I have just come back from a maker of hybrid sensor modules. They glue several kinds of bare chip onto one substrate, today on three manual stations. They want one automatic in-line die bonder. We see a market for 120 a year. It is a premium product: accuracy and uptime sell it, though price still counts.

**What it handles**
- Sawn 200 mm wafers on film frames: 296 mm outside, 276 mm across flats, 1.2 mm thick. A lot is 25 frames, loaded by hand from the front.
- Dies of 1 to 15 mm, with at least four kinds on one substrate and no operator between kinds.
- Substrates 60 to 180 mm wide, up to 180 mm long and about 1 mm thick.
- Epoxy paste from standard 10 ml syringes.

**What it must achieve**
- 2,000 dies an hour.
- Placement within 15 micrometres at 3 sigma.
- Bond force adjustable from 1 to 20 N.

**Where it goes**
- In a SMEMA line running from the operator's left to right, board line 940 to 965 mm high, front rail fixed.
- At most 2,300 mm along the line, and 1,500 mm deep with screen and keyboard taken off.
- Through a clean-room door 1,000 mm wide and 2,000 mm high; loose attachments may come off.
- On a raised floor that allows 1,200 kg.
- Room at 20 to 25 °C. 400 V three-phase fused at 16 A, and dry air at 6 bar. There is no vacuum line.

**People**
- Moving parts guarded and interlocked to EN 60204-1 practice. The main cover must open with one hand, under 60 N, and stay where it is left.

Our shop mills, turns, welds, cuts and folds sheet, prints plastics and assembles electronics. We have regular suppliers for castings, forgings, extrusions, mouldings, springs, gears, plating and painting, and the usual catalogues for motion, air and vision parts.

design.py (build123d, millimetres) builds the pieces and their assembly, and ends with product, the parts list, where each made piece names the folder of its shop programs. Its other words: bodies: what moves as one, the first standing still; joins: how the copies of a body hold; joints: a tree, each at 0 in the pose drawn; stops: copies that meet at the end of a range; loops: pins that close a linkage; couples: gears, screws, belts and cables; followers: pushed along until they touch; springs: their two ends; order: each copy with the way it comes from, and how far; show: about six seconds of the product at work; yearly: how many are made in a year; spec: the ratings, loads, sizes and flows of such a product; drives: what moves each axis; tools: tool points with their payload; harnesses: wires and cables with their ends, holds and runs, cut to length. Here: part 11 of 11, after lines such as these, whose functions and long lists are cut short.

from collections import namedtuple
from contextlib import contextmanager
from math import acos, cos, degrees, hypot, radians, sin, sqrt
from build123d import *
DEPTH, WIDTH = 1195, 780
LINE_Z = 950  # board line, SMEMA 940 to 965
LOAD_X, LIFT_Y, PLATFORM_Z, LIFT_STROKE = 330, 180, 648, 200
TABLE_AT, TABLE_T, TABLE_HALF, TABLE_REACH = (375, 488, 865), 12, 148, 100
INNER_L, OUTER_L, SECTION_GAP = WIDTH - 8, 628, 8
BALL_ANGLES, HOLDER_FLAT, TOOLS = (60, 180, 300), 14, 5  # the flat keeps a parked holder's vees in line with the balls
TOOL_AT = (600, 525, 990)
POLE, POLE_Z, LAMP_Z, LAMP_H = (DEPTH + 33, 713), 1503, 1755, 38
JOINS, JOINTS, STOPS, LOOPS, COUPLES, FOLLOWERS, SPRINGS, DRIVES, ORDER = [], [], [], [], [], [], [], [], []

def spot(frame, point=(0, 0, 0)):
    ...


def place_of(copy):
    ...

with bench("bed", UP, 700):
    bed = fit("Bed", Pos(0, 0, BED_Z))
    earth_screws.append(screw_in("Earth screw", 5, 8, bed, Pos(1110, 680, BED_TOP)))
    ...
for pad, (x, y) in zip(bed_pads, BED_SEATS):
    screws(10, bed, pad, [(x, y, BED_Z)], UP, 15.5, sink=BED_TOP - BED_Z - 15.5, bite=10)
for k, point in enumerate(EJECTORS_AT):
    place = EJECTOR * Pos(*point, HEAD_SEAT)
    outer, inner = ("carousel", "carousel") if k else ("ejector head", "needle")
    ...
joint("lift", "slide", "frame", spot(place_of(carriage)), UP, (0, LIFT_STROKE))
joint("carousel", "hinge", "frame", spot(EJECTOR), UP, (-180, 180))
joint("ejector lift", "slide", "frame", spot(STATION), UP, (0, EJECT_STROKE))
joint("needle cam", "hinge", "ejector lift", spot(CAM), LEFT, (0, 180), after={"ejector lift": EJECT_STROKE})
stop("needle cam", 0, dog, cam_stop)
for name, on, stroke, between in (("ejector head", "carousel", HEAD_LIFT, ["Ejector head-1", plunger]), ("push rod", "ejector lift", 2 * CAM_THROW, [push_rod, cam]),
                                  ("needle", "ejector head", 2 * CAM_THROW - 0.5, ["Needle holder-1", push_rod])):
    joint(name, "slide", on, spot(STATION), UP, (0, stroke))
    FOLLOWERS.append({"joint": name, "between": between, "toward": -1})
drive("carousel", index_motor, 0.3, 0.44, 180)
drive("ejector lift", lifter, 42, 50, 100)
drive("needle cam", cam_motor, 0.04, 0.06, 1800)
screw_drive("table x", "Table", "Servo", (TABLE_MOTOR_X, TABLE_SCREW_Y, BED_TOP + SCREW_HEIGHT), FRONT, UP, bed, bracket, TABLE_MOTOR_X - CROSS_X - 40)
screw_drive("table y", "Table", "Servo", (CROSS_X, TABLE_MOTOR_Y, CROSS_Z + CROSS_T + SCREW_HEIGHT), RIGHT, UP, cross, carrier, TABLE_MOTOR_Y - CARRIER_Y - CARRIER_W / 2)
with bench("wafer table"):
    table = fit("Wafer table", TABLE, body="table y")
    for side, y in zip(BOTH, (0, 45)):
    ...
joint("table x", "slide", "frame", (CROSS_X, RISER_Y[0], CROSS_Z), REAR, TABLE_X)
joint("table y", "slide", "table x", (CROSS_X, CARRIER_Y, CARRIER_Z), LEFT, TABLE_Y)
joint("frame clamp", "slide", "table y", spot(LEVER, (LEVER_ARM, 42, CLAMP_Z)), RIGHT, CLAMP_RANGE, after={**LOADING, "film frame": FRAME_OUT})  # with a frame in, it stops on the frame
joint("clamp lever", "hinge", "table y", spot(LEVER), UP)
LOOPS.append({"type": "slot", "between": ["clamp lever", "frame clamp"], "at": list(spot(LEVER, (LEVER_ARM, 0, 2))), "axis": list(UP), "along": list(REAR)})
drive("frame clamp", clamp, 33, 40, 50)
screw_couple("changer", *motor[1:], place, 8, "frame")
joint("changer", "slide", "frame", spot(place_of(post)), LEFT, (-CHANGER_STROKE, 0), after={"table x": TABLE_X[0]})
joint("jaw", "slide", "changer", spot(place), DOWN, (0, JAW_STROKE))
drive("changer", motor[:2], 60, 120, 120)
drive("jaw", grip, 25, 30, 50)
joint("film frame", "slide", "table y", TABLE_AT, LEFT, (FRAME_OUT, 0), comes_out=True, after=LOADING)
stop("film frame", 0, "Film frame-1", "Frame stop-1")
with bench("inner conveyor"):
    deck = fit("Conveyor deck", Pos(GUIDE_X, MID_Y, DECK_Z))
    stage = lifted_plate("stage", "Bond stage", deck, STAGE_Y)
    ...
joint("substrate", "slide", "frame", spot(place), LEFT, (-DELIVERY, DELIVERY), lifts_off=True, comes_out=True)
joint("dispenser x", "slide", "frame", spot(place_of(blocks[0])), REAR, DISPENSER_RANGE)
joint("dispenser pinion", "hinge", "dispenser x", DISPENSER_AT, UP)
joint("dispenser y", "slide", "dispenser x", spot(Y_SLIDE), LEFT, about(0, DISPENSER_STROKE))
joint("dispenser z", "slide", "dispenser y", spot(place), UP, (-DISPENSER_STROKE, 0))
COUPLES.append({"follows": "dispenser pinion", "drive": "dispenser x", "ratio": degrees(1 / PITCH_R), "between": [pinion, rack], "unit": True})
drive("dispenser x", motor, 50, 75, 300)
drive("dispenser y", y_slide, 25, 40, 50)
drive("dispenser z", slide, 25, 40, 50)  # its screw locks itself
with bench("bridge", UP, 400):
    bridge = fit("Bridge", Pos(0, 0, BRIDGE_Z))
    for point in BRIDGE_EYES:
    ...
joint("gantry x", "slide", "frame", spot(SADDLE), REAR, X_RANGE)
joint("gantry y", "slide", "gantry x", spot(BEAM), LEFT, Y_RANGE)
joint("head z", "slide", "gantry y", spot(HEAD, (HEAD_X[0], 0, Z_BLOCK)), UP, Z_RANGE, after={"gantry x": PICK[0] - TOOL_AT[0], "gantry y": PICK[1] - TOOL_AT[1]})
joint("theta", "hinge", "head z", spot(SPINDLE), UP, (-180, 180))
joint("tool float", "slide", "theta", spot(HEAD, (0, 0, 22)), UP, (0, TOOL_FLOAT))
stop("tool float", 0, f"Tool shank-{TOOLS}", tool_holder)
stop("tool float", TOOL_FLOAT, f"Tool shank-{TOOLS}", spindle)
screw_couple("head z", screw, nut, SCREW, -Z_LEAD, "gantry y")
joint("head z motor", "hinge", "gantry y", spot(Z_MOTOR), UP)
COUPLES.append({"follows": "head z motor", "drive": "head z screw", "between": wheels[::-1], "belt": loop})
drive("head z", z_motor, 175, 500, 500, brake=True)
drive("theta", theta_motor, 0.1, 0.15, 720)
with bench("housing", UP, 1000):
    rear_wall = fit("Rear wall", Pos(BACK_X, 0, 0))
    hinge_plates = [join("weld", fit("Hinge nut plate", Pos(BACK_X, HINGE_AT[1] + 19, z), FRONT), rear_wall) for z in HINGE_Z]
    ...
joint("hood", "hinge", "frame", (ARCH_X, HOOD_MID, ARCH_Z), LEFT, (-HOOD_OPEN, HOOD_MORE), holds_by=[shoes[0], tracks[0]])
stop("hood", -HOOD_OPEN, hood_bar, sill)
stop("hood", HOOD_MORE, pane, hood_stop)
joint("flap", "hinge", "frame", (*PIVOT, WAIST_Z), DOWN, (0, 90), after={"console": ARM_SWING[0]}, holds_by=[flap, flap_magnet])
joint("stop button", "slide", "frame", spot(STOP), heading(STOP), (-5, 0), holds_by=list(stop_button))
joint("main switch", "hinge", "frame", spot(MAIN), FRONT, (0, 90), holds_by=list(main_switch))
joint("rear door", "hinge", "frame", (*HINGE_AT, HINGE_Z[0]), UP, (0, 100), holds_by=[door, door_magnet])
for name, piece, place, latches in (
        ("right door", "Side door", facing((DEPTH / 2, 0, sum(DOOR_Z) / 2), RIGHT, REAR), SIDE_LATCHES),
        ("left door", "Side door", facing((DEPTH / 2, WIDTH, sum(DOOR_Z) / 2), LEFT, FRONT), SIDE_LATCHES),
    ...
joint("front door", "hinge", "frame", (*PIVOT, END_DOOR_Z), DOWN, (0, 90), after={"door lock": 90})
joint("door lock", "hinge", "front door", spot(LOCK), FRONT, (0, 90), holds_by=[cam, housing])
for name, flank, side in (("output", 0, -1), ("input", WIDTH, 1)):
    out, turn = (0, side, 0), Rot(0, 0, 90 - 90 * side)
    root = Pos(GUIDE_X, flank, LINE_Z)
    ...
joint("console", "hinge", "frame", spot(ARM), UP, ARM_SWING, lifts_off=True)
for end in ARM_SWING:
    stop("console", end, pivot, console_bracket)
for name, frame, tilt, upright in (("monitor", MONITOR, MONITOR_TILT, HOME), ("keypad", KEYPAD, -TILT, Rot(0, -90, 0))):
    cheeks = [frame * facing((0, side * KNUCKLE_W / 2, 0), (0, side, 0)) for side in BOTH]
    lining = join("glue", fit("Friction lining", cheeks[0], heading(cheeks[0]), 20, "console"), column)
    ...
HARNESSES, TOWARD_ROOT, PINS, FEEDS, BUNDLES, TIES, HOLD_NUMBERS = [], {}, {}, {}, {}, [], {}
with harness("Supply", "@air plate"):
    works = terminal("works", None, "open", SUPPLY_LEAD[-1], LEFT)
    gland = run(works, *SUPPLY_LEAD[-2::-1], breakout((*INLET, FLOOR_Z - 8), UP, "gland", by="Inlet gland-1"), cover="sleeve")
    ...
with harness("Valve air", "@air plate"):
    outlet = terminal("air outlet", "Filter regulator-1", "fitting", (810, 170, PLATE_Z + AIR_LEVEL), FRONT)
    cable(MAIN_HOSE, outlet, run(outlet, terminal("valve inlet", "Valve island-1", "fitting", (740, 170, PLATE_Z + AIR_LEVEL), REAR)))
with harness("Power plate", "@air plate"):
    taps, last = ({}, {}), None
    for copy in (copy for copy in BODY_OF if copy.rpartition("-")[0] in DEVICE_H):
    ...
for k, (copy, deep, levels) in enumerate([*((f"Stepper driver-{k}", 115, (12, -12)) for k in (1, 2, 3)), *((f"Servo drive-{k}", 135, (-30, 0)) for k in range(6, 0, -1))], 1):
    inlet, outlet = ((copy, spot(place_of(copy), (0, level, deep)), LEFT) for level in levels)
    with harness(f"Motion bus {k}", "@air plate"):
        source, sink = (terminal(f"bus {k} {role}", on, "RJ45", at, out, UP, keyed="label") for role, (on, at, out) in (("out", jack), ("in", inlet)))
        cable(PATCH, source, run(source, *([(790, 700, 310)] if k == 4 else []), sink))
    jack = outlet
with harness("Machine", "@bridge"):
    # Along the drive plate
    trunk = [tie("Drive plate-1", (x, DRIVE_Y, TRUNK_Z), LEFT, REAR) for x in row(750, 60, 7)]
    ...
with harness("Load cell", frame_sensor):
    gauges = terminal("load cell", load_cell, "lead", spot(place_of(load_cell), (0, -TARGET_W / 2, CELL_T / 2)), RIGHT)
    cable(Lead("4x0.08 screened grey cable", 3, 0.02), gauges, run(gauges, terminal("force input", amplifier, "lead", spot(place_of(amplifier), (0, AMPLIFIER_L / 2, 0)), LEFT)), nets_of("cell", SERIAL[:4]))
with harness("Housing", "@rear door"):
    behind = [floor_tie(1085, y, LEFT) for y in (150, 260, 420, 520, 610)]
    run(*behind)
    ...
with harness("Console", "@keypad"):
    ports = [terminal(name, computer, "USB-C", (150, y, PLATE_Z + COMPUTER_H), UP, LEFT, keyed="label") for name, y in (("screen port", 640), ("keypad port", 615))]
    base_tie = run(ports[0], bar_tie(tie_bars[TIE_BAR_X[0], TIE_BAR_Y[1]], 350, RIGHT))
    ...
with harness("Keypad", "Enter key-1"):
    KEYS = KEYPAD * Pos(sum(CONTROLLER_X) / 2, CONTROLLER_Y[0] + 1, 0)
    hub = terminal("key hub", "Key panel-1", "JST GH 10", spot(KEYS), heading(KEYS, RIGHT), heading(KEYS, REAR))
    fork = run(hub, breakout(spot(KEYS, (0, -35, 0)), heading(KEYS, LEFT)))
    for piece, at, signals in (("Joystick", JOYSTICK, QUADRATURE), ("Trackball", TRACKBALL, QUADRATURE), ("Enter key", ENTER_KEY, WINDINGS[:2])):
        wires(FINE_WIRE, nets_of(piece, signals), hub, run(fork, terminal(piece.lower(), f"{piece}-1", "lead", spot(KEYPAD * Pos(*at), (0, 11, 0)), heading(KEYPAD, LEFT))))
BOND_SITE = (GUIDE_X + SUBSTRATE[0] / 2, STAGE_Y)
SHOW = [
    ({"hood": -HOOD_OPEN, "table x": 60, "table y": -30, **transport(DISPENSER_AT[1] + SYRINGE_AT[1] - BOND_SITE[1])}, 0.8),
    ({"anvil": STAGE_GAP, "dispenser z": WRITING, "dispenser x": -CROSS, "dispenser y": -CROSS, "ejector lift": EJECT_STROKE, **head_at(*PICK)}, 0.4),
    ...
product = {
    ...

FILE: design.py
    "joints": JOINTS,
    "stops": STOPS,
    "loops": LOOPS,
    "couples": COUPLES,
    "followers": FOLLOWERS,
    "springs": SPRINGS,
    "drives": DRIVES,
    "tools": [{"on": f"Tool tip-{TOOLS}", "at": list(TOOL_AT), "payload_kg": 0.05},
              {"on": "Wafer table-1", "at": list(TABLE_AT), "payload_kg": 0.3},
              {"on": "Lift platform-1", "at": [LOAD_X, LIFT_Y, PLATFORM_Z], "payload_kg": 6},
              {"on": "Bond stage-1", "at": [*BOND_SITE, LINE_Z], "payload_kg": 0.5},
              {"on": "Syringe-1", "at": list(spot(place_of("Syringe-1"))), "payload_kg": 0.04}],
    "order": ORDER,
    "show": [{"move": move, "seconds": seconds} for move, seconds in SHOW],
    # Supplies. The mains cable (400 V three-phase, 10 A, fused at 16 A) and the air hose (6 bar) come in one sleeve through the gland in the floor: harness Supply.
    #   400 V: terminal strip, main switch (Housing) and main breaker in 2.5 mm2, then mains filter and four 230 V 6 A branches (Power plate).
    #   Branches 1 and 2 pass both contactors: the six servo drives, and the 48 V 5 A stepper supply.
    #   Branches 3 and 4 stay on: the 24 V 10 A control supply, and the computer.
    #   Servo drives 1 to 6: gantry x, gantry y, head z with its brake, table x, table y, lift with its brake; a motor and an encoder cable each (Machine).
    #   48 V (Housing): stepper driver 1 for theta, carousel, needle cam and dispenser y and z, 2 for changer, dispenser x and inner conveyor, 3 for the outer conveyors (Machine).
    #   24 V through the circuit protector: 4 A for the drives' logic and brakes, 2 A for the safety relay, the contactors' coils and the dump valve, 6 A for the cabinet's fan and the machine board.
    #   The safety relay reads the stop button and three interlocks on two channels. It has the servo drives brake at once, and 0.2 s later opens their safe torque off and drops the contactors. It also feeds the dump valve at the air inlet, which vents the machine at a stop (Housing).
    #   Machine board, with a fuse for each port: substrate, home, frame, cassette and protrusion sensors, two cylinder switches, the load cell's amplifier, vacuum generators, camera lights, work lamp (Machine); panel keys, signal tower, fans, line sockets (Housing).
    #   CAN with 24 V, from the machine board (Machine): valve island, and the head board for puff regulator, vacuum switch, touchdown sensor, head light and release coil.
    #   Computer: drives and drivers in one chain (Motion bus), CAN, four cameras and the code reader (Machine), screen and keypad (Console).
    #   Air: filter regulator, valve island (Valve air), and from it 4 mm hoses to six single-acting cylinders, the syringe, the puff regulator and three venturis (Machine).
    "harnesses": HARNESSES,
    "spec": {
        "grams": 900_000,
        "size": [None, WIDTH + SECTION_GAP + 2 * OUTER_L, LAMP_Z + 4 * LAMP_H + 3],
        "volts": 400, "watts": 1200, "bar": 6, "wafer": 200, "range_c": [20, 25],
        "mates": [["Film frame-1", "film frame 200"], ["Wafer-1", "wafer 200"], ["Cassette side-1", "frame slots 200"]],
    },
}
